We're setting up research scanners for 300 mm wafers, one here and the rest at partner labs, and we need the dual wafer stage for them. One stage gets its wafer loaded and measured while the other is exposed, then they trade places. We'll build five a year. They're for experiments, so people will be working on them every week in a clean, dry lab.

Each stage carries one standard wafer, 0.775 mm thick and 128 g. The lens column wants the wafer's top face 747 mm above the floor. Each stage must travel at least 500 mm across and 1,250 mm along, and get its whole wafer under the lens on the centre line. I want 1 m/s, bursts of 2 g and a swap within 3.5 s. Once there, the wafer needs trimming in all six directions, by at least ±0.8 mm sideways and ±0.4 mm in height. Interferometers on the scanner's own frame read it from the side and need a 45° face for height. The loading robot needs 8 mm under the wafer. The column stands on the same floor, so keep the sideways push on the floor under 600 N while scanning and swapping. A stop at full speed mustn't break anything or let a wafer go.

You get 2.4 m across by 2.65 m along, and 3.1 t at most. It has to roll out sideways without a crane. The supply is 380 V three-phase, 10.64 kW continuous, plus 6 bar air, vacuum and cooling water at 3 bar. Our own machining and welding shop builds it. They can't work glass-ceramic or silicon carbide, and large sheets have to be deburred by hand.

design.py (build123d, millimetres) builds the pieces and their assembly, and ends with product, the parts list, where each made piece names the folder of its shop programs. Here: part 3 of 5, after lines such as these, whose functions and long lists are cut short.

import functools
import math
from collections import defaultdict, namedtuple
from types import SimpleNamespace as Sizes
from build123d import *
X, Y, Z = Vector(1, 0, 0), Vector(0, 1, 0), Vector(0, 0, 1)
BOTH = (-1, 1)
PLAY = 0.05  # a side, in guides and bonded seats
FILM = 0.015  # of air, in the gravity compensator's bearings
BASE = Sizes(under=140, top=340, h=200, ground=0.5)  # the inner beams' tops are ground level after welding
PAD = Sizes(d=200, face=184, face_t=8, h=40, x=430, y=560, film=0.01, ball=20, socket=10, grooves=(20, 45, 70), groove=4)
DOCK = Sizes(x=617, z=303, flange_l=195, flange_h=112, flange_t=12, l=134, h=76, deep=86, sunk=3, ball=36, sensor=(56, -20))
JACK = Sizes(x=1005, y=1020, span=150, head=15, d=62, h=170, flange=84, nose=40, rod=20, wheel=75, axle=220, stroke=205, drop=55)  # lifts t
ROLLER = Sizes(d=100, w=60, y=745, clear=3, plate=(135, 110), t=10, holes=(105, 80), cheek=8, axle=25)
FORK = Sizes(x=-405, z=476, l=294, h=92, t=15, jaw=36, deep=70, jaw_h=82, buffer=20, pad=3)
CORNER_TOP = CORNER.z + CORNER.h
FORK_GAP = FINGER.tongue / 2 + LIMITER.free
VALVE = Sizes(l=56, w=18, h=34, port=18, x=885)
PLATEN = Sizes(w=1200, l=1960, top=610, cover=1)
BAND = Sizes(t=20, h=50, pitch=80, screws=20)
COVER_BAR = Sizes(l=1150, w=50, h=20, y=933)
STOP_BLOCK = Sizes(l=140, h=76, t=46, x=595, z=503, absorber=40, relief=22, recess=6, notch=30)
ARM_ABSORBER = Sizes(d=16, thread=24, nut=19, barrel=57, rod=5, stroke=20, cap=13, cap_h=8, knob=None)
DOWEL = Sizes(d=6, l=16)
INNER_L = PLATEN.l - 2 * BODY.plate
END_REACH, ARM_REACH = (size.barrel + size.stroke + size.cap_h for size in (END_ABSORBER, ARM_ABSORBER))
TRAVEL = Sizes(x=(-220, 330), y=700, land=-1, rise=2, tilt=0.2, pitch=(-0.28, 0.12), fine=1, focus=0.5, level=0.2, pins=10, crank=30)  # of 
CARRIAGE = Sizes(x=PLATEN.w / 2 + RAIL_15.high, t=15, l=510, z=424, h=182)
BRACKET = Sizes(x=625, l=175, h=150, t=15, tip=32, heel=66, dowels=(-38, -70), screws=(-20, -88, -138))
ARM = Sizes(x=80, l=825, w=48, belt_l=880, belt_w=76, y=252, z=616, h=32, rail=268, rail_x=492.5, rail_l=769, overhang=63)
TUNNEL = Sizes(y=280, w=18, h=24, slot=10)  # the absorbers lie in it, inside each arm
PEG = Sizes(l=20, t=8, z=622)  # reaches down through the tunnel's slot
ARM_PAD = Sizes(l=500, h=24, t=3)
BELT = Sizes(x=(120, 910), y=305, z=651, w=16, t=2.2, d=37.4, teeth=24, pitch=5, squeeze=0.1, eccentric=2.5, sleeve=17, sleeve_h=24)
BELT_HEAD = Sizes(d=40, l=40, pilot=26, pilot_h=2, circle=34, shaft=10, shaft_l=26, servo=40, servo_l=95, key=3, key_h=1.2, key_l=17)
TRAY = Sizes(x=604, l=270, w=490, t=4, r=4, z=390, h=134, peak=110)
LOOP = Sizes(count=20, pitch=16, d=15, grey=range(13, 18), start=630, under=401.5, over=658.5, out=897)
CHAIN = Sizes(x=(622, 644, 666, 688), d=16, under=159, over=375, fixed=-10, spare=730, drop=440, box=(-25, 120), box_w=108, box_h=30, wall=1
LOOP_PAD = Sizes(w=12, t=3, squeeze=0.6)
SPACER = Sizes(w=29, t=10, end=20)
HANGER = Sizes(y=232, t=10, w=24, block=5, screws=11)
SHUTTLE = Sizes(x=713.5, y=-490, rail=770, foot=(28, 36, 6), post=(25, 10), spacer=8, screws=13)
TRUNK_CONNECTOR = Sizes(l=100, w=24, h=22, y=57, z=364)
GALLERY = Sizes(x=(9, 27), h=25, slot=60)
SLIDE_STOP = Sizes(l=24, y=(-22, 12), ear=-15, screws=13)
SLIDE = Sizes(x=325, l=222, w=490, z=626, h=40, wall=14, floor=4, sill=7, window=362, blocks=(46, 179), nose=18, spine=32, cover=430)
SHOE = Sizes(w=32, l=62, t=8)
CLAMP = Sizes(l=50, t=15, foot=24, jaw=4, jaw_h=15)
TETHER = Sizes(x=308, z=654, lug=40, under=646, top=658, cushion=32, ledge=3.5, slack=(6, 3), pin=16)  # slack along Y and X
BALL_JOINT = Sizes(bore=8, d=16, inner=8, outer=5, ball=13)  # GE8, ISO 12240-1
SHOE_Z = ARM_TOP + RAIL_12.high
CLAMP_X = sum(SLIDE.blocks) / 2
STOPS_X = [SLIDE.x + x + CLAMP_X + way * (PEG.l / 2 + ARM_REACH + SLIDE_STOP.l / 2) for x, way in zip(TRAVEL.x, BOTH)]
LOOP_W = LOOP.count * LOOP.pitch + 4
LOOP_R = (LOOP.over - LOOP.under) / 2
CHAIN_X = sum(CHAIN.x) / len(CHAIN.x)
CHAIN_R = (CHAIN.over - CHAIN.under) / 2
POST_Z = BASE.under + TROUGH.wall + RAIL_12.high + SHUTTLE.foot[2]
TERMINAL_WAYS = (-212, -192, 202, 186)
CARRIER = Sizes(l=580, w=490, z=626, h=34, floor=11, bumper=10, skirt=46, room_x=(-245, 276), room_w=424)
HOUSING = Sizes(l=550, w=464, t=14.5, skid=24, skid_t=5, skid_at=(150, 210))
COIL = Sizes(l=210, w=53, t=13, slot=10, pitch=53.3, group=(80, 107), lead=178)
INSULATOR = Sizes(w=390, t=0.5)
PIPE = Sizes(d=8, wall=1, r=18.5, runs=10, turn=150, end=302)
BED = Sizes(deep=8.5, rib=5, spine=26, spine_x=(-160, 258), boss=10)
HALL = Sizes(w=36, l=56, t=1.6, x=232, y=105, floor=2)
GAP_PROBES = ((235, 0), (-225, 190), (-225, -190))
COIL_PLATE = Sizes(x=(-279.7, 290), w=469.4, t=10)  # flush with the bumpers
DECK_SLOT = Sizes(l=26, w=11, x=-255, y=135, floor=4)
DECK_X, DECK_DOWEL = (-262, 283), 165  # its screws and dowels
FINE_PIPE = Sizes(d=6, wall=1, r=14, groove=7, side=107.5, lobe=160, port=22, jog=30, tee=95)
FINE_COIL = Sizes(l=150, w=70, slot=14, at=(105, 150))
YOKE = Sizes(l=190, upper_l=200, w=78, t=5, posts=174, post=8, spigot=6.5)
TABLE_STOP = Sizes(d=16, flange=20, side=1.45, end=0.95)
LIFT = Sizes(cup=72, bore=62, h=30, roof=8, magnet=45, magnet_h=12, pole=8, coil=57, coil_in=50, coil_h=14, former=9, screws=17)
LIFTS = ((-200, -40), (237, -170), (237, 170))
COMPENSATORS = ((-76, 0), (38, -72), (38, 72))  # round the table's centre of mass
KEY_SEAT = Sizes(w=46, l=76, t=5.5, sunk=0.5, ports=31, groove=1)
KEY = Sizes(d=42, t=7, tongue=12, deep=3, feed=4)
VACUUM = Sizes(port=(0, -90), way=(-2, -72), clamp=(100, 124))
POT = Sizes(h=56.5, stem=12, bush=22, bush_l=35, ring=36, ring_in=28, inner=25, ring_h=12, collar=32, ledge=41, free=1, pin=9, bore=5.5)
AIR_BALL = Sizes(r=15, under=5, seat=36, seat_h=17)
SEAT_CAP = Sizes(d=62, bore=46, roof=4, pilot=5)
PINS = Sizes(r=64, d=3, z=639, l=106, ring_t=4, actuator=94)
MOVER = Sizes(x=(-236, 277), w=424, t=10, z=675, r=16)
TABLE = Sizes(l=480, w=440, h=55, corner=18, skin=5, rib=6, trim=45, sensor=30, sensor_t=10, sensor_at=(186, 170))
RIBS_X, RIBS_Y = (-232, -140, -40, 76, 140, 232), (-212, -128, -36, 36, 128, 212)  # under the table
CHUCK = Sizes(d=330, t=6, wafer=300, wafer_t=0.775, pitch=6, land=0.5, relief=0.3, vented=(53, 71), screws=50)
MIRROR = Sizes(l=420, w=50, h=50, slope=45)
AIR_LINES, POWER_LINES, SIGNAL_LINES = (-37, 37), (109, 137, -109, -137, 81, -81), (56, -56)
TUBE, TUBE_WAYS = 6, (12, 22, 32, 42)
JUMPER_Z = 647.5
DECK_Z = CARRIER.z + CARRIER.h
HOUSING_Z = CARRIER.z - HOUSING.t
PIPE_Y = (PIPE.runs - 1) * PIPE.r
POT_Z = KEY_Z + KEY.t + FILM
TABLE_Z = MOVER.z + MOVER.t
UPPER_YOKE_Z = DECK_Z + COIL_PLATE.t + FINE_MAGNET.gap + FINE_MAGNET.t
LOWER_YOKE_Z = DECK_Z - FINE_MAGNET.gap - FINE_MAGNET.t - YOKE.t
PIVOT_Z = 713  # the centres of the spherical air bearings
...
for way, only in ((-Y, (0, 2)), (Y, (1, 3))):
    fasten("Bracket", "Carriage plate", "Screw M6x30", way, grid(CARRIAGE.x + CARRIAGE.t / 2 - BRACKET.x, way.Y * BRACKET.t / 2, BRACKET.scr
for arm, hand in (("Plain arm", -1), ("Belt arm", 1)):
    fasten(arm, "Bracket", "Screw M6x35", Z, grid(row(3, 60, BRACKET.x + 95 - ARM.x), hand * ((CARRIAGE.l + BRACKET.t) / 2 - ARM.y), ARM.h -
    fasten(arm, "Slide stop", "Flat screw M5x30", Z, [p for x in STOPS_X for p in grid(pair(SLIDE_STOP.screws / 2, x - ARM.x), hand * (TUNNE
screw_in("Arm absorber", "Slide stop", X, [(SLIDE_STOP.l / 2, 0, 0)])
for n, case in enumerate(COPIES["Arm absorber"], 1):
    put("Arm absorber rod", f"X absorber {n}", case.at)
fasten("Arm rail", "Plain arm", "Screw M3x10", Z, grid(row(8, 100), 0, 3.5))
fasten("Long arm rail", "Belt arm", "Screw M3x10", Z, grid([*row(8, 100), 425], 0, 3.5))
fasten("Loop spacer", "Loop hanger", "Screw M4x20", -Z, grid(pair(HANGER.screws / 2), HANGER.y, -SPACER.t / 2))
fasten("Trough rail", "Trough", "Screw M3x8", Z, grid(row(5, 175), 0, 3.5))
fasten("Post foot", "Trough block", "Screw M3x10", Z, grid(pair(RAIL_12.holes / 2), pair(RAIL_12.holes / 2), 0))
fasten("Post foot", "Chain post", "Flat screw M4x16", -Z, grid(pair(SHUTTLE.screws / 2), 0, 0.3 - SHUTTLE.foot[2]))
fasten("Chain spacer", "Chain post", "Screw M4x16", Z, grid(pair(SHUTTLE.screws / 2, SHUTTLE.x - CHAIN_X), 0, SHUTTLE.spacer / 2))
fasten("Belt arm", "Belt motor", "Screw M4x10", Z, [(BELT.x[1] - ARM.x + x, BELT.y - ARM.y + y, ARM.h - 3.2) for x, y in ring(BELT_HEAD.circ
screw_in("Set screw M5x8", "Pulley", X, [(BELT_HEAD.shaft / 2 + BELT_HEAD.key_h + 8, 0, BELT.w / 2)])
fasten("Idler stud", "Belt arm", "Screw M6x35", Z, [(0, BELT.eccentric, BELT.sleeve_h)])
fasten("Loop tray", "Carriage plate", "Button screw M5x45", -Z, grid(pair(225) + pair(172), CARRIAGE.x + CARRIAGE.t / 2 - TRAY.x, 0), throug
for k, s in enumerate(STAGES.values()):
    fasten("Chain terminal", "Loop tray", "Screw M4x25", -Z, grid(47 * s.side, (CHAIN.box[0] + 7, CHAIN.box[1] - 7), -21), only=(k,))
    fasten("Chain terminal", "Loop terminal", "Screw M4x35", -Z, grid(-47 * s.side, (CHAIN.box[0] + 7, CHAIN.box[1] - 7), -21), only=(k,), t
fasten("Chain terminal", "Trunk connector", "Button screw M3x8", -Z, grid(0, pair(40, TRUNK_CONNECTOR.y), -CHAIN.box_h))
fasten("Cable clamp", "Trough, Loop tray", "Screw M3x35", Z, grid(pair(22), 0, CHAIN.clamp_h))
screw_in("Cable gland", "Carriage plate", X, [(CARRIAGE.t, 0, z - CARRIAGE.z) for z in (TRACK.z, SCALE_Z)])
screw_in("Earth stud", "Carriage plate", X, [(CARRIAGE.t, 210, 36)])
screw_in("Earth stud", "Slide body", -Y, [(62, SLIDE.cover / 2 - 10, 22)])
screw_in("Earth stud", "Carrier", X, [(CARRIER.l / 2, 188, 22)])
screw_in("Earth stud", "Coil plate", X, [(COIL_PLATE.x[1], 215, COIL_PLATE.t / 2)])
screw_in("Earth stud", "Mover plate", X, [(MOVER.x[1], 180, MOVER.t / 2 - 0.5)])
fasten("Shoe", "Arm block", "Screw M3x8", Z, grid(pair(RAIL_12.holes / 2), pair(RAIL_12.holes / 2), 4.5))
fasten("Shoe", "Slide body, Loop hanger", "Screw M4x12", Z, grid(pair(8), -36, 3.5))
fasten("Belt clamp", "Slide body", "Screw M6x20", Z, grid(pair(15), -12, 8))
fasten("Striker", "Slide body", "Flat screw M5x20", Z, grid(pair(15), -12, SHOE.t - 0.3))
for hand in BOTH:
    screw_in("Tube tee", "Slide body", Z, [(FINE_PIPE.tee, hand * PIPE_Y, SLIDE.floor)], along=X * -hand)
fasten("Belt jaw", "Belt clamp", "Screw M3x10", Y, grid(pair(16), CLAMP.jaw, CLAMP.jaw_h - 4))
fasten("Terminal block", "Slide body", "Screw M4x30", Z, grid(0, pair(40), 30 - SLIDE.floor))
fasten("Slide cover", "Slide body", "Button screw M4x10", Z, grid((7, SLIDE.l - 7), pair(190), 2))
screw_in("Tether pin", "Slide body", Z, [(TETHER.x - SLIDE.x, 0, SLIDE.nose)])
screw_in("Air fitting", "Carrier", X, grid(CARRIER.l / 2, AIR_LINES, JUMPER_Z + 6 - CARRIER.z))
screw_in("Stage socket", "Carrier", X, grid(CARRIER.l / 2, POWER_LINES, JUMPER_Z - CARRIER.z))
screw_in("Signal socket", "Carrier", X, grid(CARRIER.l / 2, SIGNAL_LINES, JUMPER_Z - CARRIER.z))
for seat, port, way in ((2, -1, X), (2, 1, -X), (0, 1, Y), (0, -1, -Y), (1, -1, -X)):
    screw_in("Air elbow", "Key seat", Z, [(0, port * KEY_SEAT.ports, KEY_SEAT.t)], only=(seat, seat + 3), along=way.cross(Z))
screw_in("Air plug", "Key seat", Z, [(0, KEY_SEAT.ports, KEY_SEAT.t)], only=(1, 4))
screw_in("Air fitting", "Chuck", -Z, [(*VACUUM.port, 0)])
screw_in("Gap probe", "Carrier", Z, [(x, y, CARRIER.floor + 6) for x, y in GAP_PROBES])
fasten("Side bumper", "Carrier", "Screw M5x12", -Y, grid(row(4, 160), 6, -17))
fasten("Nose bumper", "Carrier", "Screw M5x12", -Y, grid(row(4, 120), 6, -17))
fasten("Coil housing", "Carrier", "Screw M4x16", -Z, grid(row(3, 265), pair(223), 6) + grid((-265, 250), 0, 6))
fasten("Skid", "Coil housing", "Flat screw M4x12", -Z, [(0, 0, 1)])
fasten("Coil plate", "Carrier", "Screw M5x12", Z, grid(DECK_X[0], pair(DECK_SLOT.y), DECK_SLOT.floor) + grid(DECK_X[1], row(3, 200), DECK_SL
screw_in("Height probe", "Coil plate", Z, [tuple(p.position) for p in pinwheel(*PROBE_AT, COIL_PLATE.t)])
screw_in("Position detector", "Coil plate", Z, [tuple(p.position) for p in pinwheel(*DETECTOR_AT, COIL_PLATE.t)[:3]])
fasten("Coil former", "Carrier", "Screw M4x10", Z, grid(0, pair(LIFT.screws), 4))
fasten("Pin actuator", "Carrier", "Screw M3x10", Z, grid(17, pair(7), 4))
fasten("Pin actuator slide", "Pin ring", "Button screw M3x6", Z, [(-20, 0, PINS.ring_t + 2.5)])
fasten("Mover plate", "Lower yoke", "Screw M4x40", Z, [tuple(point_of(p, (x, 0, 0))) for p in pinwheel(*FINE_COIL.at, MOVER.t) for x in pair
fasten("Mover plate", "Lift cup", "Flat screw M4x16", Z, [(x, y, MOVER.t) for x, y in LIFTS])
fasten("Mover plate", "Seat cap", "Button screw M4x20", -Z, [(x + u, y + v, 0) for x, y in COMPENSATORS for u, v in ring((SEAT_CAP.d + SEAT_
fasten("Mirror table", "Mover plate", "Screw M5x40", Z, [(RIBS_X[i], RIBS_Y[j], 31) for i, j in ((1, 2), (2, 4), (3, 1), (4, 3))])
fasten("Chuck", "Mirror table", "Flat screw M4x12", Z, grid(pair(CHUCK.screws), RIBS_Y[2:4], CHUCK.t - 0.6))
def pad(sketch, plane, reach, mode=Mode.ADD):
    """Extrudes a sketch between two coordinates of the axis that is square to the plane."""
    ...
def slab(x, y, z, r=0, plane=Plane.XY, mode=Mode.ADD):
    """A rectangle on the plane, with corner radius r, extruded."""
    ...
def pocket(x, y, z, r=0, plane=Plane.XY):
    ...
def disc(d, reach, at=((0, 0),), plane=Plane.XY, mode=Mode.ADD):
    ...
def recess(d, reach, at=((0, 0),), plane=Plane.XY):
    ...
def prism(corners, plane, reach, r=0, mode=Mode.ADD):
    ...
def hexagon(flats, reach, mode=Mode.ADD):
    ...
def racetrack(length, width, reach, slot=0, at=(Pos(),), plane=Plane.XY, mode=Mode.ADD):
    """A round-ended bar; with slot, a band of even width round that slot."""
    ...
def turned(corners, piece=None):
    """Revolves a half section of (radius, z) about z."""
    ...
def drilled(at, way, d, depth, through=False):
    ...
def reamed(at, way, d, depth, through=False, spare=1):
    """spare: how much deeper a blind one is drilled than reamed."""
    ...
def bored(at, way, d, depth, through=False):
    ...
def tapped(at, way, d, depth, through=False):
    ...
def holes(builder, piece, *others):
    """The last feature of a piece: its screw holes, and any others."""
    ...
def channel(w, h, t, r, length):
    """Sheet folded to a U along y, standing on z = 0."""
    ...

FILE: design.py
def make_cover_bar():
    """Carries the cover's end, beyond the last magnets."""
    with BuildPart() as bar:
        slab(COVER_BAR.l, COVER_BAR.w, (0, COVER_BAR.h))
    return bar.part


def make_platen_cover():
    """Bonded with conductive epoxy, as the plated magnets are, and so earthed through the back iron."""
    with BuildPart() as cover:
        slab(PLATEN.w - 2 * BAND.t - 1, INNER_L - 1, (0, PLATEN.cover), 2)
    return cover.part


def make_end_band():
    with BuildPart() as band:
        slab(PLATEN.w, BAND.t, BAND.h)
        holes(band, "End band")
    return band.part


def make_side_band():
    with BuildPart() as band:
        slab(BAND.t, INNER_L, BAND.h)
        holes(band, "Side band")
    return band.part


def make_stop_block():
    with BuildPart() as block:
        slab(STOP_BLOCK.l, (-STOP_BLOCK.t, 0), STOP_BLOCK.h, 3, Plane.XZ)
        pocket((15, STOP_BLOCK.l), (-STOP_BLOCK.t, STOP_BLOCK.recess - STOP_BLOCK.t), STOP_BLOCK.h - 30, 9, Plane.XZ)
        pocket((15, STOP_BLOCK.l), (-STOP_BLOCK.relief, 0), STOP_BLOCK.h)  # for the lock nut, and for the bracket in an overrun
        holes(block, "Stop block")
    return block.part


def make_fork_plate():
    with BuildPart() as plate:
        slab((-115, FORK.l / 2 + 4), (-FORK.t, 0), FORK.h, 3, Plane.XZ)
        holes(plate, "Fork plate")
    return plate.part


def make_fork_jaw():
    with BuildPart() as jaw:
        slab(FORK.jaw, (-FORK.deep, 0), FORK.jaw_h)
        holes(jaw, "Fork jaw")
    return jaw.part


def make_fork_buffer():
    with BuildPart() as buffer:
        slab(FORK.buffer, (-FORK.deep, 0), FORK.jaw_h, 4, Plane.YZ)
    return buffer.part


def make_fork_pad():
    with BuildPart() as sheet:
        slab(2 * FORK_GAP - 1, (-FORK.pad, 0), FORK.jaw_h, 2, Plane.XZ)
    return sheet.part


# ---------------------------------------------------------------- Cable carriage and slide
def make_carriage_plate():
    strike = PLATEN.l / 2 + STOP_BLOCK.relief - END_REACH - TRAVEL.y
    with BuildPart() as plate:
        slab((0, CARRIAGE.t), CARRIAGE.l, (0, CARRIAGE.h))
        for s in BOTH:
            pocket((0, CARRIAGE.t), pair(45, s * 150), (100, CARRIAGE.h - 20), 12, Plane.YZ)
            pocket((0, CARRIAGE.t), (s * strike, s * CARRIAGE.l), pair(STOP_BLOCK.notch / 2, STOP_BLOCK.z - CARRIAGE.z), 4.5, Plane.YZ)  # the end absorber enters here
        holes(plate, "Carriage plate", *[reamed((CARRIAGE.t / 2, s * CARRIAGE.l / 2, ARM.z + z - CARRIAGE.z), Y * -s, DOWEL.d, DOWEL.l / 2 + 1, spare=0) for s, z in grid(BOTH, BRACKET.dowels)])
    return plate.part


def make_bracket():
    with BuildPart() as bracket:
        prism([(0, 0), (0, -BRACKET.h), (BRACKET.heel, -BRACKET.h), (BRACKET.l, -BRACKET.tip), (BRACKET.l, 0)], Plane.XZ, BRACKET.t)
        recess(40, BRACKET.t, [(70, -55)], Plane.XZ)
        recess(24, BRACKET.t, [(124, -42)], Plane.XZ)
        racetrack(34, 12, BRACKET.t, at=[Pos(x, -112) * Rot(Z=90) for x in (44, 64)], plane=Plane.XZ, mode=Mode.SUBTRACT)
        racetrack(2 * (STOP_BLOCK.x + STOP_BLOCK.absorber - BRACKET.x) + STOP_BLOCK.notch, STOP_BLOCK.notch, BRACKET.t, at=[(0, STOP_BLOCK.z - ARM.z)], plane=Plane.XZ, mode=Mode.SUBTRACT)  # passes the end absorber
        holes(bracket, "Bracket", *[reamed((CARRIAGE.x + CARRIAGE.t / 2 - BRACKET.x, -BRACKET.t / 2, z), Y, DOWEL.d + 0.03, BRACKET.t, True) for z in BRACKET.dowels])
    return bracket.part


def arm_bar(length, width, hand):
    """Flat on top; from below it has a tunnel, with a bay for a stop and its absorber's nut at each end."""
    y, middle = TUNNEL.y - ARM.y, sum(STOPS_X) / 2 - ARM.x
    slab((0, length), (0, hand * width), (0, ARM.h), 4)
    pocket([x - ARM.x for x in STOPS_X], pair(TUNNEL.w / 2, hand * y), (0, TUNNEL.h))
    for x, way in zip(STOPS_X, BOTH):
        pocket(pair(SLIDE_STOP.l / 2 + 8, x - ARM.x - 3 * way), [hand * (y + side + s / 2) for side, s in zip(SLIDE_STOP.y, BOTH)], (0, TUNNEL.h), 4.5)
    racetrack(TRAVEL.x[1] - TRAVEL.x[0] + PEG.l + 2 * ARM_ABSORBER.stroke + TUNNEL.slot, TUNNEL.slot, (0, ARM.h), at=[(middle, hand * y)], mode=Mode.SUBTRACT)


def make_plain_arm():
    with BuildPart() as arm:
        arm_bar(ARM.l, ARM.w, -1)
        holes(arm, "Plain arm")
    return arm.part


def make_belt_arm():
    motor = [(BELT.x[1] - ARM.x, BELT.y - ARM.y)]
    with BuildPart() as arm:
        arm_bar(ARM.belt_l, ARM.belt_w, 1)
        for x in row(3, 155, 300):
            pocket(pair(72, x), (ARM.w - 4, ARM.belt_w - 7), (0, TUNNEL.h), 9)
        recess(BELT_HEAD.d + 0.6, (0, ARM.h - 8), motor)
        recess(BELT_HEAD.pilot + PLAY, (0, ARM.h - 8 + BELT_HEAD.pilot_h + 0.2), motor)
        holes(arm, "Belt arm", drilled((*motor[0], ARM.h), -Z, 14, 6, True))
    return arm.part


def make_arm_pad():
    """Catches the carrier's side bumper in an overrun along Y."""
    with BuildPart() as strip:
        slab(ARM_PAD.l, ARM_PAD.t, ARM_PAD.h, 3, Plane.XZ)
    return strip.part


def make_loop_tray():
    """Folded along y, which points outward; the gussets start outside the carriage plate."""
    start, bend = CARRIAGE.x + CARRIAGE.t + 8 - TRAY.x, TRAY.r + TRAY.t
    with BuildPart() as tray:
        channel(TRAY.w, TRAY.h, TRAY.t, TRAY.r, (start, TRAY.l))
        prism([(TRAY.peak, TRAY.h), (TRAY.l, 26), (TRAY.l, TRAY.h)], Plane.YZ, TRAY.w, mode=Mode.SUBTRACT)
        slab(TRAY.w - 2 * bend - 2, (-3, start), (0, TRAY.t))
        pocket(GALLERY.slot, (GALLERY.x[0] + 2, GALLERY.x[1]), (0, TRAY.t), 6)
        holes(tray, "Loop tray")
    return tray.part


def make_loop_terminal():
    """Clamps the loop's lower end on the tray; behind the clamp the cores run along a gallery and down through the tray."""
    w, h = CARRIAGE.x + CARRIAGE.t - TRAY.x, CARRIAGE.z - TRAY.z - TRAY.t
    with BuildPart() as bar:
        slab((0, w), TRAY.w - 10, (0, h))
        pocket((GALLERY.x[0], w + 20), LOOP_W + 4, (0, LOOP.d + LOOP_PAD.t - LOOP_PAD.squeeze), 6)
        pocket(GALLERY.x, LOOP_W + 4, (0, GALLERY.h), 6)
        holes(bar, "Loop terminal", *[drilled((w, y, 12), -X, 9, 22) for y in TERMINAL_WAYS], *[drilled((18, s * (TRAY.w - 10) / 2, 12), Y * -s, 10, 82) for s in BOTH],
              *[drilled((0, y, LOOP.under - TRAY.z - TRAY.t), X, TUBE + 1, GALLERY.x[0], True) for y in FLUID_STRANDS])
    return bar.part


def make_loop_pad():
    with BuildPart() as strip:
        slab(LOOP_PAD.w, LOOP_W - 2, (0, LOOP_PAD.t), 1)
    return strip.part


def make_slide_stop():
    with BuildPart() as stop:
        slab(SLIDE_STOP.l, SLIDE_STOP.y, TUNNEL.h, 1, Plane.YZ)
        holes(stop, "Slide stop")
    return stop.part


def make_chain_terminal():
    front, back = CHAIN.box
    with BuildPart() as case:
        slab(CHAIN.box_w, CHAIN.box, (-CHAIN.box_h, 0), 5)
        pocket(CHAIN.box_w - 2 * CHAIN.wall, (front + CHAIN.wall, back - CHAIN.wall), (TRUNK_CONNECTOR.z - TRAY.z, 0), 6)
        holes(case, "Chain terminal", *[drilled((x - CHAIN_X, front, CHAIN.over - TRAY.z), Y, CHAIN.d + 0.5, CHAIN.wall + 6, True) for x in CHAIN.x],
              *[drilled((s * CHAIN.box_w / 2, y, CHAIN.over - TRAY.z), X * -s, TUBE + 1, CHAIN.wall, True) for s, y in grid(BOTH, TUBE_WAYS)])
    return case.part

def make_loop_spacer():
    with BuildPart() as spacer:
        slab(SPACER.w, (-LOOP_W / 2 - SPACER.end, HANGER.y + 7), SPACER.t, 4)
        racetrack(LOOP_W - 4, LOOP.d + 0.4, SPACER.t, at=[Rot(Z=90)], mode=Mode.SUBTRACT)
        holes(spacer, "Loop spacer")
    return spacer.part


def make_loop_hanger():
    """Follows the loop's bend, from its shoe down to the spacer."""
    with BuildPart() as hanger:
        disc(2 * LOOP_R + HANGER.w, HANGER.t, plane=Plane.XZ)
        recess(2 * LOOP_R - HANGER.w, HANGER.t, plane=Plane.XZ)
        slab((HANGER.block - SHOE.w / 2, 2 * LOOP_R), 2 * HANGER.t, (SPACER.t / 2, SHOE_Z - LOOP.under - LOOP_R), mode=Mode.INTERSECT)
        holes(hanger, "Loop hanger")
    return hanger.part


def make_chain_spacer():
    width = CHAIN.x[-1] - CHAIN.x[0] + CHAIN.d
    with BuildPart() as spacer:
        slab((-width / 2 - 8, SHUTTLE.x - CHAIN_X + 14), CHAIN.d + 16, SHUTTLE.spacer, 4)
        racetrack(width + 0.4, CHAIN.d + 0.4, SHUTTLE.spacer, mode=Mode.SUBTRACT)
        holes(spacer, "Chain spacer")
    return spacer.part


def make_chain_post():
    with BuildPart() as post:
        slab(*SHUTTLE.post, (0, CHAIN.under + CHAIN_R - SHUTTLE.spacer / 2 - POST_Z))
        holes(post, "Chain post")
    return post.part


def make_post_foot():
    with BuildPart() as foot:
        slab(*SHUTTLE.foot[:2], (-SHUTTLE.foot[2], 0))
        holes(foot, "Post foot")
    return foot.part


def make_slide_body():
    """Open toward the carrier, whose plugs reach in, so that their cables lie slack. Its floor stands 17 over the magnets, where eddy currents drag with 100 N at most."""
    half, spine, top = SLIDE.w / 2, SLIDE.spine / 2, SHOE_Z - SLIDE.z
    with BuildPart() as body:
        right = [(SLIDE.l, half), (0, half), (0, spine), (TETHER.x - SLIDE.x - 11, spine)]
        prism(right + [(x, -y) for x, y in right[::-1]], Plane.XY, (0, SLIDE.h), 9)
        pocket((-40, SLIDE.l - SLIDE.wall), SLIDE.window, (SLIDE.nose, SLIDE.h))
        for s in BOTH:
            pocket((SLIDE.wall, SLIDE.l - SLIDE.wall), (s * spine, s * (SLIDE.cover / 2 - 10)), (SLIDE.floor, SLIDE.h), 12)
            pocket((-40, 40), (s * spine, s * SLIDE.window / 2), (SLIDE.sill, SLIDE.h))
            pocket((-20, 55), pair(9, s * PIPE_Y), (0, SLIDE.h), 8.5)
            for x in ((-20, SLIDE.blocks[0] + 26), (SLIDE.blocks[1] - 26, SLIDE.l + 20)):
                pocket(x, (s * (half - 28), s * (half + 20)), (top, SLIDE.h), 9)
        pocket(pair(CLAMP.l / 2 + PLAY, CLAMP_X), SLIDE.w, (top, SLIDE.h))  # keys clamp and striker against the absorbers
        pocket((SLIDE.l - 30, SLIDE.l), LOOP_W, (LOOP.over - LOOP.d / 2 + LOOP_PAD.squeeze - LOOP_PAD.t - SLIDE.z, SLIDE.h))
        holes(body, "Slide body")
    return body.part


def make_slide_cover():
    with BuildPart() as cover:
        slab((0, SLIDE.l), SLIDE.cover, (0, 2), 3)
        holes(cover, "Slide cover")
    return cover.part


def make_shoe():
    with BuildPart() as shoe:
        slab(SHOE.w, (15 - SHOE.l, 15), (0, SHOE.t), 3)
        holes(shoe, "Shoe")
    return shoe.part


def make_belt_clamp():
    """The belt's inner run is squeezed between this and the jaw; its peg meets the absorbers."""
    teeth, under, back = BELT.y - BELT.d / 2 - SLIDE.w / 2, BELT.z - SHOE_Z, TUNNEL.y - PEG.t / 2 - SLIDE.w / 2
    with BuildPart() as clamp:
        slab(CLAMP.l, (-CLAMP.foot, teeth - BELT.squeeze), (under, CLAMP.t))
        pocket(CLAMP.l, (-CLAMP.foot, back), (under, 0))
        pocket(CLAMP.l, (teeth - BELT.t + BELT.squeeze, teeth), (under, under + BELT.w + 0.5))
        slab(PEG.l, (back, teeth - BELT.t + BELT.squeeze), (PEG.z - SHOE_Z, under))
        holes(clamp, "Belt clamp")
    return clamp.part


def make_striker():
    """Its peg meets the plain arm's absorbers."""
    peg = pair(PEG.t / 2, TUNNEL.y - SLIDE.w / 2)
    with BuildPart() as striker:
        slab(CLAMP.l, (-CLAMP.foot, peg[1]), (0, SHOE.t))
        slab(PEG.l, peg, (PEG.z - SHOE_Z, 0))
        holes(striker, "Striker")
    return striker.part


def make_belt_jaw():
    """Its teeth, like the belt's, are left plain"""
    with BuildPart() as jaw:
        slab(CLAMP.l, (0, CLAMP.jaw), (BELT.z - SHOE_Z, CLAMP.jaw_h), 2, Plane.XZ)
        holes(jaw, "Belt jaw")
    return jaw.part


# ---------------------------------------------------------------- Coarse stage
def cooler_bed(mode):
    """The room under the carrier's floor, round the ribs between the pipe's runs and the bosses of its threads."""
    with BuildSketch(mode=Mode.PRIVATE) as bed:
        with Locations((sum(CARRIER.room_x) / 2, 0)):
            RectangleRounded(CARRIER.room_x[1] - CARRIER.room_x[0], CARRIER.room_w, 12)
        with Locations(*grid(0, [y for y in row(PIPE.runs - 1, 2 * PIPE.r) if y])):
            SlotOverall(2 * PIPE.turn, BED.rib, mode=Mode.SUBTRACT)
        with Locations((sum(BED.spine_x) / 2, 0)):
            SlotOverall(BED.spine_x[1] - BED.spine_x[0], BED.spine, mode=Mode.SUBTRACT)
        with Locations(*[p for x, y in LIFTS for p in grid(x, pair(LIFT.screws, y))]):
            Circle(BED.boss / 2, mode=Mode.SUBTRACT)
        with Locations(*GAP_PROBES):
            Circle(BED.boss / 2 + 3, mode=Mode.SUBTRACT)
    pad(bed, Plane.XY, (0, BED.deep), mode)


def make_carrier():
    """A tray for the fine stage, with the tether's lug outside. It is hollowed underneath for the cooler, which keeps
    its metal out of the magnets' field: eddy currents drag with about 85 N at full speed."""
    half, out, lug = CARRIER.w / 2 - CARRIER.bumper, CARRIER.l / 2, TETHER.lug / 2
    under, top, eye = TETHER.under - CARRIER.z, TETHER.top - CARRIER.z, [(TETHER.x, 0)]
    with BuildPart() as carrier:
        left = [(TETHER.x + lug, lug), (out, lug), (out, half), (CARRIER.bumper - out, half)]
        prism(left + [(x, -y) for x, y in left[::-1]], Plane.XY, (0, CARRIER.h), 9)
        pocket((out, out + 40), 80, (0, under))
        pocket((out, out + 40), 80, (top, CARRIER.h))
        recess(TETHER.cushion + 2 * PLAY, (TETHER.z - BALL_JOINT.outer / 2 - CARRIER.z, top), eye)
        recess(TETHER.cushion - 5, (under + TETHER.ledge, top), eye)
        pocket(CARRIER.room_x, CARRIER.room_w, (CARRIER.floor, CARRIER.h), 12)
        for x, y in COMPENSATORS:
            pocket(pair(KEY_SEAT.w / 2 + 2 * PLAY, x), pair(KEY_SEAT.l / 2 + 2 * PLAY, y), (CARRIER.floor - KEY_SEAT.sunk, CARRIER.h), 9)
        cooler_bed(Mode.SUBTRACT)
        for y in pair(PIPE_Y):
            pocket((CARRIER.room_x[1], out), pair(BED.deep / 2, y), (0, BED.deep))
        along, across = (BALL_JOINT.bore + 2 * slack for slack in TETHER.slack)
        racetrack(along, across, (under, under + TETHER.ledge), at=[Pos(TETHER.x, 0) * Rot(Z=90)], mode=Mode.SUBTRACT)  # meets the pin only in an overrun
        holes(carrier, "Carrier",
              *[drilled((x, y, CARRIER.floor), -Z, 10, CARRIER.floor - BED.deep, True) for x, y in LEAD_WAYS],
              *[drilled((out, y, JUMPER_Z + 6 - CARRIER.z), -X, CORE[5], out - CARRIER.room_x[1], True) for y in AIR_LINES],
              *[reamed((DECK_X[1], y, CARRIER.h), -Z, DOWEL.d, DOWEL.l / 2 + 1) for y in pair(DECK_DOWEL)])
    return carrier.part


def make_tether_cushion():
    """Soft, 30 N a mm: the slide follows the carrier by its own servos, and a lag of 0.1 puts 3 N on the stage."""
    with BuildPart() as cushion:
        disc(TETHER.cushion, BALL_JOINT.outer)
        recess(BALL_JOINT.d + PLAY, BALL_JOINT.outer)
    return cushion.part


def pipe_path():
    runs = row(PIPE.runs, -2 * PIPE.r)
    with BuildLine(mode=Mode.PRIVATE) as path:
        Line((PIPE.end, runs[0]), (-PIPE.turn, runs[0]))
        for s, y0, y1 in zip(BOTH * PIPE.runs, runs, runs[1:]):
            ThreePointArc((s * PIPE.turn, y0), (s * (PIPE.turn + PIPE.r), y0 - PIPE.r), (s * PIPE.turn, y1))
            Line((s * PIPE.turn, y1), (PIPE.end if y1 == runs[-1] else -s * PIPE.turn, y1))
    return path.wire()


def make_cooling_pipe():
    with BuildPart() as pipe:
        with BuildSketch(Plane.YZ.offset(PIPE.end)):
            with Locations((PIPE_Y, 0)):
                Circle(PIPE.d / 2)
                Circle(PIPE.d / 2 - PIPE.wall, mode=Mode.SUBTRACT)
        sweep(path=pipe_path())
    return pipe.part


def make_coil_housing():
    coils = [p for y in row(3, COIL.pitch, COIL.group[1]) for p in pinwheel(COIL.group[0], y)]
    with BuildPart() as housing:
        slab(HOUSING.l, HOUSING.w, (0, HOUSING.t), 6)
        with BuildSketch(Plane.XY.offset(HOUSING.t)):
            with Locations(*pinwheel(*COIL.group)):
                RectangleRounded(COIL.l + 0.2, 2 * COIL.pitch + COIL.w + 0.2, COIL.w / 2)
            with Locations(*coils):
                SlotOverall(COIL.l - COIL.w + COIL.slot - 0.2, COIL.slot - 0.2, mode=Mode.SUBTRACT)
        extrude(amount=-COIL.t - INSULATOR.t, mode=Mode.SUBTRACT)
        pocket(INSULATOR.w + 1, INSULATOR.w + 1, (HOUSING.t - INSULATOR.t, HOUSING.t), 9)
        for x, y in grid(pair(HALL.x), pair(HALL.y)):
            pocket(pair(HALL.w / 2 + 3, x), pair(HALL.l / 2 + 3, y), (HALL.floor, HOUSING.t), 9)
        recess(HOUSING.skid + 0.4, (0, PLATEN.top - TRAVEL.land + HOUSING.skid_t - HOUSING_Z), grid(*map(pair, HOUSING.skid_at)))
        holes(housing, "Coil housing", *[drilled((x, y, 0), Z, 9, HOUSING.t, True) for x, y in GAP_PROBES])
    return housing.part


def make_skid():
    with BuildPart() as skid:
        turned([(0, 0), (HOUSING.skid / 2 - 0.4, 0), (HOUSING.skid / 2, 0.4), (HOUSING.skid / 2, HOUSING.skid_t), (0, HOUSING.skid_t)], "Skid")
        holes(skid, "Skid")
    return skid.part


def make_hall_board():
    with BuildPart() as board:
        slab(HALL.w, HALL.l, (0, HALL.t))
    return board.part


def bumper(piece, length):
    with BuildPart() as strip:
        slab(length, (0, CARRIER.bumper), (-CARRIER.skirt, COIL_PLATE.t))
        holes(strip, piece)
    return strip.part


def make_side_bumper():
    return bumper("Side bumper", CARRIER.l)


def make_nose_bumper():
    return bumper("Nose bumper", CARRIER.w - 2 * CARRIER.bumper - 0.6)


# ---------------------------------------------------------------- Fine stage
def fine_pipe_runs():
    """(straight, bend to the left) from inlet to outlet: along the inner side of each flat coil in turn, with a hairpin round three of the probes."""
    side, lobe, r, jog = FINE_PIPE.side, FINE_PIPE.lobe, FINE_PIPE.r, math.radians(FINE_PIPE.jog)
    coil, cut, lead = [(lobe + side - 4 * r, -90), (lobe - side - 2 * r, 180)], r * math.tan(jog / 2), 50
    inlet = [(PIPE.end - lobe - r, -90), (side - FINE_PIPE.port - 2 * r, 90)]
    outlet = [(lobe - 2 * r, -90), (PIPE.end - lead - FINE_PIPE.port / math.tan(jog) - side - r - cut, -FINE_PIPE.jog), (FINE_PIPE.port / math.sin(jog) - 2 * cut, FINE_PIPE.jog), (lead - cut, 0)]
    return inlet + 3 * coil + outlet


def along_fine_pipe(z, d=0, bore=0, square=0, mode=Mode.ADD):
    """Sweeps a round or a square along the pipe's way."""
    with BuildLine(mode=Mode.PRIVATE) as path:
        point, way = Vector(PIPE.end, FINE_PIPE.port), -X
        for length, angle in fine_pipe_runs():
            last = Line(point, point + way * length)
            last = JernArc(last @ 1, way, FINE_PIPE.r, angle) if angle else last
            point, way = last @ 1, last % 1
    with BuildSketch(Plane.YZ.offset(PIPE.end), mode=Mode.PRIVATE) as section:
        with Locations((FINE_PIPE.port, z)):
            Rectangle(square, square) if square else Circle(d / 2)
            if bore:
                Circle(bore / 2, mode=Mode.SUBTRACT)
    sweep(section.sketch, Pos(0, 0, z) * path.wire(), mode=mode)


def make_fine_pipe():
    """Takes the flat coils' 160 W away under the table: 2 l of water a minute warm by 1.2 K."""
    with BuildPart() as pipe:
        along_fine_pipe(0, FINE_PIPE.d, FINE_PIPE.d - 2 * FINE_PIPE.wall)
    return pipe.part


def make_coil_plate():
    """The carrier's flat top; the water pipe is potted into a groove underneath."""
    through = (0, COIL_PLATE.t)
    with BuildPart() as plate:
        slab(COIL_PLATE.x, COIL_PLATE.w, through, 1)
        along_fine_pipe(FINE_PIPE.groove / 2, square=FINE_PIPE.groove, mode=Mode.SUBTRACT)
        racetrack(FINE_COIL.l + 2 * PLAY, FINE_COIL.w + 2 * PLAY, through, at=pinwheel(*FINE_COIL.at), mode=Mode.SUBTRACT)
        racetrack(DECK_SLOT.l, DECK_SLOT.w, (DECK_SLOT.floor, COIL_PLATE.t), at=grid(DECK_SLOT.x, pair(DECK_SLOT.y)), mode=Mode.SUBTRACT)
        recess(KEY.d + 6, through, COMPENSATORS)
        recess(LIFT.cup + 6, through, LIFTS)
        inner, outer = ([point_of(p, (x, 0, 0)) for p in pinwheel(*FINE_COIL.at, COIL_PLATE.t)] for x in pair(YOKE.posts / 2))
        passages = [*inner, *ring(PINS.r, 3, 0, COIL_PLATE.t), (*VACUUM.way, COIL_PLATE.t)]
        holes(plate, "Coil plate", *[drilled(p, -Z, YOKE.post + 5, COIL_PLATE.t, True) for p in passages], *[reamed(p, -Z, TABLE_STOP.d, COIL_PLATE.t, True) for p in outer],
              *[reamed((DECK_X[1], y, COIL_PLATE.t), -Z, DOWEL.d + 0.03, COIL_PLATE.t, True) for y in pair(DECK_DOWEL)])
    return plate.part


def make_table_stop():
    """Stands clear round a yoke spacer and between its two yokes. Four end all six of the table's motions before a coil, probe, pin or air bearing is touched."""
    r, rim, bore, deck = TABLE_STOP.d / 2 + 0.04, TABLE_STOP.flange / 2, YOKE.post / 2 + TABLE_STOP.side, DECK_Z + COIL_PLATE.t
    low, high = LOWER_YOKE_Z + YOKE.t + TABLE_STOP.end - deck, UPPER_YOKE_Z - TABLE_STOP.end - deck
    with BuildPart() as stop:
        turned([(bore, low), (r - 0.5, low), (r, low + 1), (r, 0), (rim, 0), (rim, 2), (r, 2), (r, high), (bore, high)], "Table stop")
    return stop.part


def make_mover_plate():
    with BuildPart() as plate:
        slab(MOVER.x, MOVER.w, (0, MOVER.t), MOVER.r)
        with BuildSketch():
            with Locations(*pinwheel(*FINE_COIL.at)):
                RectangleRounded(YOKE.upper_l + 0.6, YOKE.w + 0.6, 10)
        extrude(amount=UPPER_YOKE_Z + YOKE.t - MOVER.z, mode=Mode.SUBTRACT)
        with BuildSketch():
            with Locations((188, 40), (108, 28), (-60, 170), (35, -170)):
                RectangleRounded(48, 56, 12)
            RectangleRounded(76, 70, 12)
        extrude(amount=MOVER.t, mode=Mode.SUBTRACT)
        for y in ((-120, -35), (-15, 75)):
            pocket((222, MOVER.x[1] - 10), y, (0, MOVER.t), 12)
        recess(SEAT_CAP.bore, (0, MOVER.t), COMPENSATORS)
        holes(plate, "Mover plate", *[drilled(p, Z, PINS.d + 4, MOVER.t, True) for p in ring(PINS.r, 3, 0, 0)], drilled((*VACUUM.way, 0), Z, 14, MOVER.t, True))
    return plate.part


def make_upper_yoke():
    with BuildPart() as plate:
        slab(YOKE.upper_l, YOKE.w, (0, YOKE.t), 10)
        recess(YOKE.spigot + 4 * PLAY, (0, YOKE.t), grid(pair(YOKE.posts / 2), 0))
    return plate.part


def make_lower_yoke():
    """It is let down onto its spacers by four jacking screws, against the magnets' 530 N."""
    with BuildPart() as plate:
        slab(YOKE.l, YOKE.w, (0, YOKE.t), 10)
        holes(plate, "Lower yoke", *[tapped(p, Z, 5, YOKE.t, True) for p in grid(pair(FINE_COIL.l / 2), pair(YOKE.w / 2 - 9), 0)])
    return plate.part


def make_yoke_spacer():
    """Its spigot is bonded into the upper yoke."""
    r, spigot, bore, length = YOKE.post / 2, YOKE.spigot / 2, CLEAR[4] / 2, UPPER_YOKE_Z - LOWER_YOKE_Z - YOKE.t
    with BuildPart() as spacer:
        turned([(bore, 0), (r, 0), (r, length), (spigot, length), (spigot, length + 3.7), (spigot - 0.3, length + 4), (bore, length + 4)], "Yoke spacer")
    return spacer.part


def make_lift_cup():
    r, bore = LIFT.cup / 2, LIFT.bore / 2
    with BuildPart() as cup:
        turned([(0, 0), (r, 0), (r, LIFT.h - 0.5), (r - 0.5, LIFT.h), (bore + 0.5, LIFT.h), (bore, LIFT.h - 0.5), (bore, LIFT.roof), (0, LIFT.roof)], "Lift cup")
        holes(cup, "Lift cup")
    return cup.part


def make_pole_disc():
    r = LIFT.magnet / 2
    with BuildPart() as pole:
        turned([(0, 0), (r, 0), (r, LIFT.pole - 0.5), (r - 0.5, LIFT.pole), (0, LIFT.pole)], "Pole disc")
    return pole.part


def make_coil_former():
    r, inner = LIFT.coil / 2, LIFT.coil_in / 2
    with BuildPart() as former:
        turned([(0, 0), (r + 4, 0), (r + 4, 4), (r, 4), (r, LIFT.former), (inner, LIFT.former), (inner, 4), (0, 4)], "Coil former")
        holes(former, "Coil former")
    return former.part


def key_way(z, turn, width=KEY.tongue, mode=Mode.SUBTRACT):
    """Runs right across, so that it can be ground, lets its air escape and ends no travel."""
    racetrack(2 * KEY.d, width, (z - KEY.deep, z), at=[Rot(Z=turn)], mode=mode)


def key_tongue(turn):
    disc(KEY.d, (-KEY.deep, 0))
    key_way(0, turn, KEY.tongue - 2 * FILM, Mode.INTERSECT)


def make_key_seat():
    """The cross key floats on its ground and lapped top and slot. Bonded to the carrier, it shuts the groove between its two air ports."""
    with BuildPart() as seat:
        slab(KEY_SEAT.w, KEY_SEAT.l, (0, KEY_SEAT.t), 9)
        key_way(KEY_SEAT.t, 0)
        racetrack(2 * KEY_SEAT.ports + 7, 7, (0, KEY_SEAT.groove), at=[Rot(Z=90)], mode=Mode.SUBTRACT)
        holes(seat, "Key seat", drilled((0, 0, KEY_SEAT.groove), Z, KEY.feed, KEY_SEAT.t - KEY.deep - KEY_SEAT.groove, True))
    return seat.part


def make_cross_key():
    """Porous and dry, with its rim sealed: air from its bore seeps out of both faces and all four flanks."""
    with BuildPart() as key:
        key_tongue(0)
        disc(KEY.d, (0, KEY.t))
        key_way(KEY.t, 90)
        holes(key, "Cross key", drilled((0, 0, KEY.t - KEY.deep), -Z, KEY.feed, KEY.t, True))
    return key.part


def make_compensator_pot():
    seat = POT.ledge - POT.bush_l
    with BuildPart() as pot:
        key_tongue(90)
        disc(KEY.d, (0, POT.h))
        recess(POT.ring + 2 * PLAY, (POT.h - POT.ring_h, POT.h))
        recess(POT.collar + 1, (POT.ledge, POT.h))
        recess(POT.bush - 2, (seat - 2, POT.h))
        holes(pot, "Compensator pot", bored((0, 0, POT.ledge), -Z, POT.bush + PLAY, POT.bush_l), drilled((0, 0, -KEY.deep), Z, KEY.feed, KEY.deep + seat - 2, True))
    return pot.part


def make_plunger():
    """Floats in the air bush, and leads the air up to the ball. Its collar only takes the pot along when the table is lifted off."""
    r, pin, bore, collar = POT.stem / 2 - FILM, POT.pin / 2, POT.bore / 2, POT.h - POT.ring_h - POT.ledge - 2 * POT.free
    seat = PIVOT_Z - AIR_BALL.under - POT_Z - POT.ledge - POT.free
    with BuildPart() as plunger:
        turned([(bore, -POT.bush_l), (r - 0.5, -POT.bush_l), (r, 0.5 - POT.bush_l), (r, 0), (POT.collar / 2, 0), (POT.collar / 2, collar), (r, collar),
                (r, seat), (pin, seat), (pin, seat + 5.5), (pin - 0.4, seat + 6), (bore, seat + 6)], "Plunger")
    return plunger.part


def make_seat_cap():
    """Stands on the mover plate, inside a cell of the table, and hangs the table from the air seat."""
    r, bore, seat, step = SEAT_CAP.d / 2, SEAT_CAP.bore / 2, AIR_BALL.seat / 2 + PLAY, SEAT_CAP.roof + SEAT_CAP.pilot
    h = PIVOT_Z + AIR_BALL.seat_h + SEAT_CAP.roof - TABLE_Z
    with BuildPart() as cap:
        turned([(0, 0), (r, 0), (r, h - 0.3), (r - 0.3, h), (bore, h), (bore, step), (seat + 0.5, step), (seat, step - 0.5), (seat, SEAT_CAP.roof), (0, SEAT_CAP.roof)], "Seat cap")
        holes(cap, "Seat cap")
    return cap.part


def make_pin_ring():
    with BuildPart() as spider:
        with BuildSketch():
            Circle(16)
            with PolarLocations(PINS.r / 2, 3):
                SlotOverall(PINS.r + 12, 12)
            with Locations((PINS.r, 0)):
                SlotOverall(32, 12)
        extrude(amount=PINS.ring_t)
        holes(spider, "Pin ring", *[reamed(p, -Z, PINS.d + 0.03, PINS.ring_t, True) for p in ring(PINS.r, 3, 0, PINS.ring_t)])
    return spider.part


def make_mirror_table():
    """Ribbed underneath, with mirror sides; five shallow cells balance the angle mirror and the outer lift motors."""
    with BuildPart() as table:
        with BuildSketch() as outline:
            Rectangle(TABLE.l, TABLE.w)
            chamfer(outline.vertices(), TABLE.corner)
        extrude(amount=TABLE.h)
        for i, j in grid(*[list(range(len(ribs) - 1)) for ribs in (RIBS_X, RIBS_Y)]):
            x, y = ((ribs[k] + TABLE.rib / 2, ribs[k + 1] - TABLE.rib / 2) for ribs, k in ((RIBS_X, i), (RIBS_Y, j)))
            pocket(x, y, (0, TABLE.h - (TABLE.skin if i else TABLE.trim)), 11)
        with BuildSketch(Plane.XY.offset(TABLE.h)):  # vacuum in this groove draws the chuck flat onto the lapped top, with 1 kN
            Circle(VACUUM.clamp[1])
            Circle(VACUUM.clamp[0], mode=Mode.SUBTRACT)
        extrude(amount=-0.5, mode=Mode.SUBTRACT)
        for x, y in grid(*map(pair, TABLE.sensor_at)):
            pocket(pair(TABLE.sensor / 2 + PLAY, x), pair(TABLE.sensor / 2 + PLAY, y), (MARK_Z - TABLE.sensor_t - TABLE_Z, TABLE.h), 9)
        holes(table, "Mirror table", *[drilled(p, -Z, PINS.d + 4, TABLE.skin, True) for p in ring(PINS.r, 3, 0, TABLE.h)],
              drilled((*VACUUM.port, TABLE.h), -Z, 14, TABLE.skin, True))
    return table.part


def make_chuck():
    """Seat for a 300 mm wafer, SEMI M1, which lies on a twelfth of its back."""
    rim, (inner, outer) = CHUCK.wafer // 2 - 1, CHUCK.vented
    with BuildPart() as chuck:
        disc(CHUCK.d, (0, CHUCK.t))
        with BuildSketch(Plane.XY.offset(CHUCK.t)):
            for r in (r for r in range(rim, CHUCK.pitch, -CHUCK.pitch) if not inner < r <= outer):
                Circle(r - CHUCK.land)
                Circle(r - CHUCK.pitch, mode=Mode.SUBTRACT)
            with Locations((0, -rim / 2 - 2)):
                Rectangle(6, rim - 10)  # leads the vacuum to all grooves
            # The lift pins and the screws lie in a groove of their own, without vacuum
            SlotArc(Edge.make_circle((inner + outer - CHUCK.land) / 2, start_angle=-78, end_angle=258), outer - inner - CHUCK.land)
        extrude(amount=-CHUCK.relief, mode=Mode.SUBTRACT)
        holes(chuck, "Chuck", *[drilled(p, -Z, PINS.d + 4, CHUCK.t, True) for p in ring(PINS.r, 3, 0, CHUCK.t)],
              drilled((0, -sum(VACUUM.clamp) / 2, CHUCK.t - CHUCK.relief), -Z, 3, CHUCK.t - CHUCK.relief, True))
    return chuck.part


MIRROR_SECTION = [(0, 0), (MIRROR.w, 0), (MIRROR.w, MIRROR.h - MIRROR.slope), (MIRROR.w - MIRROR.slope, MIRROR.h), (0, MIRROR.h)]


def make_angle_mirror():
    with BuildPart() as mirror_bar:
        prism(MIRROR_SECTION, Plane.XZ, MIRROR.l)
        holes(mirror_bar, "Angle mirror")
    return mirror_bar.part


# ---------------------------------------------------------------- Bought parts
def make_screw(piece):
    kind, (d, length) = piece.rpartition(" M")[0], thread_of(piece)
    r, tip = d / 2, min(0.12 * d, 0.6)
    head, key = {"Screw": ([(r, 0), (CAP_HEAD[d] / 2, 0), (CAP_HEAD[d] / 2, 0.9 * d), (0.45 * CAP_HEAD[d], d)], HEX_KEY[d]),
                 "Button screw": ([(r, 0), (0.95 * d, 0), (0.95 * d, 0.08 * d), (0.86 * d, 0.22 * d), (0.42 * d, 0.55 * d)], SMALL_KEY.get(d)),
                 "Flat screw": ([(r, -0.62 * d), (1.12 * d, 0)], SMALL_KEY.get(d)),
                 "Set screw": ([(r, 0)], d / 2)}[kind]
    top = head[-1][1]
    with BuildPart() as screw:
        turned([(0, -length), (r - tip, -length), (r, tip - length), *head, (0, top)])
        hexagon(key, (top - 0.45 * d, top), Mode.SUBTRACT)
    return screw.part


def make_round(d, h, bore=0):
    with BuildPart() as part:
        disc(d, (0, h))
        if bore:
            recess(bore, (0, h))
    return part.part


def make_block(piece, x, y, z, r=0):
    with BuildPart() as part:
        slab(x, y, z, r)
        holes(part, piece)
    return part.part


def make_studded(piece, *steps, bore=0):
    """Rounds of (diameter, from, to) over a threaded stud that points to -z."""
    d, length = STUDS[piece]
    with BuildPart() as part:
        disc(d, (-length, 0))
        for size, low, high in steps:
            disc(size, (low, high))
        if bore:
            recess(bore, (min(-length, steps[0][1]), steps[-1][2]))
    return part.part


def make_saddle(piece, d, length, bore, branch=0, blind=False):
    """A sleeve along x on a stud, 20 off its wall; a tee has a branch that points to +y, and an elbow is also blind toward -x."""
    with BuildPart() as part:
        disc(STUDS[piece][0], (-STUDS[piece][1], 0))
        disc(11, (0, 16))
        disc(d, length, [(0, 20)], Plane.YZ)
        if branch:
            disc(d - 3, (0, branch), [(0, 20)], Plane.XZ)
            recess(bore - 2, (0, branch), [(0, 20)], Plane.XZ)
        recess(bore, (-bore / 2, length / 2) if blind else length, [(0, 20)], Plane.YZ)
    return part.part


def make_twin_fitting():
    with BuildPart() as fitting:
        disc(G14, (-STUDS["Twin fitting"][1], 0))
        disc(18, (0, 8))
        disc(28, (8, 33))
        recess(8, (-STUDS["Twin fitting"][1], 12))
        recess(22, (12, 16))
        recess(TUBE + 0.2, (16, 33), grid(pair(7), 0))
    return fitting.part


def make_air_elbow():
    with BuildPart() as elbow:
        disc(5, (-STUDS["Air elbow"][1], 0))
        slab(10, (-5, 14), (0, 11), 2)
        recess(2.5, (-STUDS["Air elbow"][1], 6))
        recess(4.2, (-2, 14), [(0, 6)], Plane.XZ)
    return elbow.part


def make_valve(piece, tube):
    with BuildPart() as valve:
        slab(VALVE.l, VALVE.w, (0, VALVE.h), 2)
        for s in BOTH:
            recess(tube + 0.2, (s * (VALVE.l / 2 - 8), s * VALVE.l / 2), [(0, VALVE.port)], Plane.YZ)
        holes(valve, piece)
    return valve.part


def make_cable_clamp():
    with BuildPart() as clamp:
        slab(94, CHAIN.clamp, (0, CHAIN.clamp_h))
        recess(CHAIN.d, CHAIN.clamp, [(x - CHAIN_X, TRAY.z - CHAIN.over) for x in CHAIN.x], Plane.XZ)
        holes(clamp, "Cable clamp")
    return clamp.part


def make_idler_stud():
    """A spanner turns the sleeve about its eccentric screw to tension the belt; the screw then clamps it, with 7 N m against the belt's 2.4."""
    with BuildPart() as stud:
        disc(BELT.sleeve + 7, (0, 1.45))
        disc(BELT.sleeve, (1.45, 20.55))
        hexagon(22, (20.55, BELT.sleeve_h))
        holes(stud, "Idler stud")
    return stud.part


def make_absorber(size):
    """The threaded barrel with its lock nut, and the knob that sets its damping."""
    with BuildPart() as case:
        disc(size.d, (-size.thread, size.barrel))
        hexagon(size.nut, (0, 6))
        if size.knob:
            disc(size.knob[0], (-size.thread - size.knob[1], 0))
        recess(size.rod + 2 * PLAY, (size.barrel - 2 * size.stroke, size.barrel))
    return case.part


def make_absorber_rod(size):
    with BuildPart() as rod:
        disc(size.rod, pair(size.stroke, size.barrel))
        disc(size.cap, (size.barrel + size.stroke, size.barrel + size.stroke + size.cap_h))
    return rod.part


def make_diamond_pin():
    """Its head bears along y only."""
    with BuildPart() as pin:
        disc(DOWEL.d - 0.01, (0, DOWEL.l / 2))
        prism([(2.2, 0), (0, 4.5), (-2.2, 0), (0, -4.5)], Plane.XY, DOWEL.l, mode=Mode.INTERSECT)
        disc(DOWEL.d, (-DOWEL.l / 2, -0.5))
        disc(3.5, (-1, 1))
    return pin.part


def make_air_bush():
    """Three flutes lead the air up behind its porous wall."""
    with BuildPart() as bush:
        disc(POT.bush, (0, POT.bush_l))
        recess(POT.stem, (0, POT.bush_l))
        recess(4, (0, POT.bush_l - 6), ring(POT.bush / 2, 3))
    return bush.part


def make_air_ball():
    with BuildPart() as ball:
        Sphere(AIR_BALL.r)
        split(bisect_by=Plane.XY.offset(-AIR_BALL.under))
        recess(POT.pin + PLAY, (-AIR_BALL.under, 7 - AIR_BALL.under))
    return ball.part


def make_air_seat():
    """Comes closed round its ball; its two halves are drawn as one"""
    with BuildPart() as seat:
        disc(AIR_BALL.seat, (-AIR_BALL.under, AIR_BALL.seat_h))
        Sphere(AIR_BALL.r + FILM, mode=Mode.SUBTRACT)
    return seat.part


def make_cooler_potting():
    """With the insulator it leads 80 W a kelvin from the coils to the water."""
    with BuildPart() as potting:
        cooler_bed(Mode.ADD)
        with BuildSketch(Plane.YZ.offset(PIPE.end), mode=Mode.PRIVATE) as pipe:
            with Locations((PIPE_Y, BED.deep / 2)):
                Circle(PIPE.d / 2 + PLAY)
        sweep(pipe.sketch, Pos(0, 0, BED.deep / 2) * pipe_path(), mode=Mode.SUBTRACT)
        recess(10, (0, BED.deep), LEAD_WAYS)
    return potting.part


def make_plate_potting():
    with BuildPart() as potting:
        along_fine_pipe(FINE_PIPE.groove / 2, bore=FINE_PIPE.d + 2 * PLAY, square=FINE_PIPE.groove)
        split(bisect_by=Plane.YZ.offset(COIL_PLATE.x[1]), keep=Keep.BOTTOM)
    return potting.part


def make_coil_insulator():
    with BuildPart() as sheet:
        slab(INSULATOR.w, INSULATOR.w, (0, INSULATOR.t), 9)
        recess(10, (0, INSULATOR.t), LEAD_WAYS[:len(COIL_LEADS)])
    return sheet.part


def make_plug(piece, size):
    """The socket with its plug on."""
    return make_studded(piece, (size.d, 0, 4), (size.d - 4, 4, 12), (size.d, 12, 30), (size.d - 2, 30, size.l), bore=size.cable + 1.4)


def make_lock_nut():
    with BuildPart() as nut:
        hexagon(36, (0, 21.5))
        recess(24, (0, 21.5))
    return nut.part

def make_ball_stud():
    """Its hexagon and lock nut lie under the floor plate, where spanners reach them from the side while the whole mass floats."""
    seat = PAD_Z + PAD.h - PAD.socket - POINT * (PAD.ball + 0.25) + PAD.ball / 2 * math.hypot(1, 2 * POINT)
    centre = seat - COPIES["Ball stud"][0].at.position.Z
    with BuildPart() as stud:
        disc(24, (-STUDS["Ball stud"][1], 0))
        disc(14, (centre, 0))
        with Locations((0, 0, centre)):
            Sphere(PAD.ball / 2)
        hexagon(17, pair(3, -3 - STUDS["Ball stud"][1]))
    return stud.part


def make_gear_motor(piece, size):
    with BuildPart() as motor:
        disc(size.d, (-size.l, 0))
        disc(size.pilot, (0, size.pilot_h))
        slab(size.servo, size.servo, (-size.l - size.servo_l, -size.l), 6)
        slab((size.servo / 2, size.servo / 2 + 14), 22, pair(14, 25 - size.l - size.servo_l))
        recess(size.shaft + 2 * PLAY, (-20, size.pilot_h))
        holes(motor, piece)
    return motor.part


def make_motor_shaft(size):
    with BuildPart() as shaft:
        disc(size.shaft - 0.01, (PLAY - 20, size.shaft_l))
        slab((0, size.shaft / 2 + size.key_h), size.key - 0.02, (size.shaft_l - size.key_l, size.shaft_l))  # key, DIN 6885
    return shaft.part


def rail_section(size, grow=0):
    half, top = size.w / 2 + grow, size.h + grow
    right = [(half, 0), (half, 0.45 * size.h + grow), (half - 0.12 * size.w, 0.6 * size.h), (half, 0.75 * size.h - grow), (half, top)]
    return right + [(-y, z) for y, z in right[::-1]]


def make_rail(piece, size, length):
    with BuildPart() as rail:
        prism(rail_section(size), Plane.YZ, length)
        holes(rail, piece)
    return rail.part


def make_rail_block(piece, size):
    with BuildPart() as block:
        slab(size.block_l - 14, size.block_w, (size.under, size.high))
        slab(size.block_l, size.block_w - 1, (size.under, size.high - 0.6))
        prism(rail_section(size, 0.03), Plane.YZ, size.block_l, mode=Mode.SUBTRACT)
        holes(block, piece)
    return block.part


def make_coil(size, t):
    with BuildPart() as coil:
        racetrack(size.l, size.w, (0, t), size.slot)
    return coil.part


def make_belt():
    with BuildPart() as belt:
        racetrack(BELT.x[1] - BELT.x[0] + BELT.d + 2 * BELT.t, BELT.d + 2 * BELT.t, (0, BELT.w), BELT.d)
    return belt.part


def make_pulley(piece, bore, key=0):
    with BuildPart() as pulley:
        disc(BELT.d, (-0.5, BELT.w + 0.5))
        disc(BELT.d + 5, (-1.5, -0.5))
        disc(BELT.d + 5, (BELT.w + 0.5, BELT.w + 1.5))
        recess(bore, (-1.5, BELT.w + 1.5))
        if key:
            pocket((0, bore / 2 + BELT_HEAD.key_h + 0.2), key, (-1.5, BELT.w + 1.5))
        holes(pulley, piece)
    return pulley.part


def make_joint_ball():
    with BuildPart() as ball:
        Sphere(BALL_JOINT.ball / 2 - 0.02)
        slab(BALL_JOINT.d, BALL_JOINT.d, BALL_JOINT.inner, mode=Mode.INTERSECT)
        recess(BALL_JOINT.bore, BALL_JOINT.inner)
    return ball.part


def make_joint_ring():
    with BuildPart() as outer:
        disc(BALL_JOINT.d, BALL_JOINT.outer)
        Sphere(BALL_JOINT.ball / 2 + 0.02, mode=Mode.SUBTRACT)
    return outer.part


def make_dock_ball():
    with BuildPart() as ball:
        with Locations((0, 0, 10)):
            Sphere(DOCK.ball / 2 - 4, arc_size1=0, align=(Align.CENTER, Align.CENTER, Align.MIN))
        hexagon(DOCK.ball, (0, 10))
        disc(STUDS["Dock ball"][0], (-STUDS["Dock ball"][1], 0))
    return ball.part


JACK_NOSE = 115  # below the actuator's flange


def make_jack_case():
    with BuildPart() as case:
        slab(JACK.flange, JACK.flange, (0, 12), 6)
        turned([(0, 12), (JACK.d / 2 + 4, 12), (JACK.d / 2 + 4, 36), (JACK.d / 2, 38), (JACK.d / 2, JACK.h - 3), (JACK.d / 2 - 3, JACK.h), (0, JACK.h)])
        disc(JACK.nose, (-JACK_NOSE, 0))
        recess(JACK.rod + 2 * PLAY, (-JACK_NOSE, JACK.h - 12))
        holes(case, "Jack case")
    return case.part


def make_jack_rod():
    with BuildPart() as rod:
        disc(JACK.rod, (0, CORNER_TOP + JACK.head + JACK.h - 12 - JACK.axle - 45))
        disc(12, (-18, 0))
    return rod.part


def make_castor_fork():
    with BuildPart() as fork:
        slab(70, 44, (-25, 45), 8, Plane.XZ)
        recess(12, (22, 45))
        recess(15 + 2 * PLAY, 44, plane=Plane.XZ)
    return fork.part


def make_castor_wheels():
    with BuildPart() as wheels:
        disc(15, 100, plane=Plane.XZ)
        for s in BOTH:
            disc(JACK.wheel, (s * 22.2, s * 54), plane=Plane.XZ)
    return wheels.part


def make_roller_fork():
    axle = ROLLER.clear + ROLLER.d / 2 - BASE.under
    with BuildPart() as fork:
        slab(*ROLLER.plate, (-ROLLER.t, 0), 10)
        for y in pair((ROLLER.w + ROLLER.cheek) / 2 + 0.2):
            prism([(-38, -ROLLER.t), (-22, axle - 22), (22, axle - 22), (38, -ROLLER.t)], Plane.XZ, pair(ROLLER.cheek / 2, y))
        recess(ROLLER.axle + 2 * PLAY, ROLLER.plate[1], [(0, axle)], Plane.XZ)
        holes(fork, "Roller fork")
    return fork.part


def make_roller_wheel():
    with BuildPart() as wheel:
        disc(ROLLER.d, ROLLER.w, plane=Plane.XZ)
        disc(ROLLER.axle, ROLLER.w + 3 * ROLLER.cheek, plane=Plane.XZ)
    return wheel.part
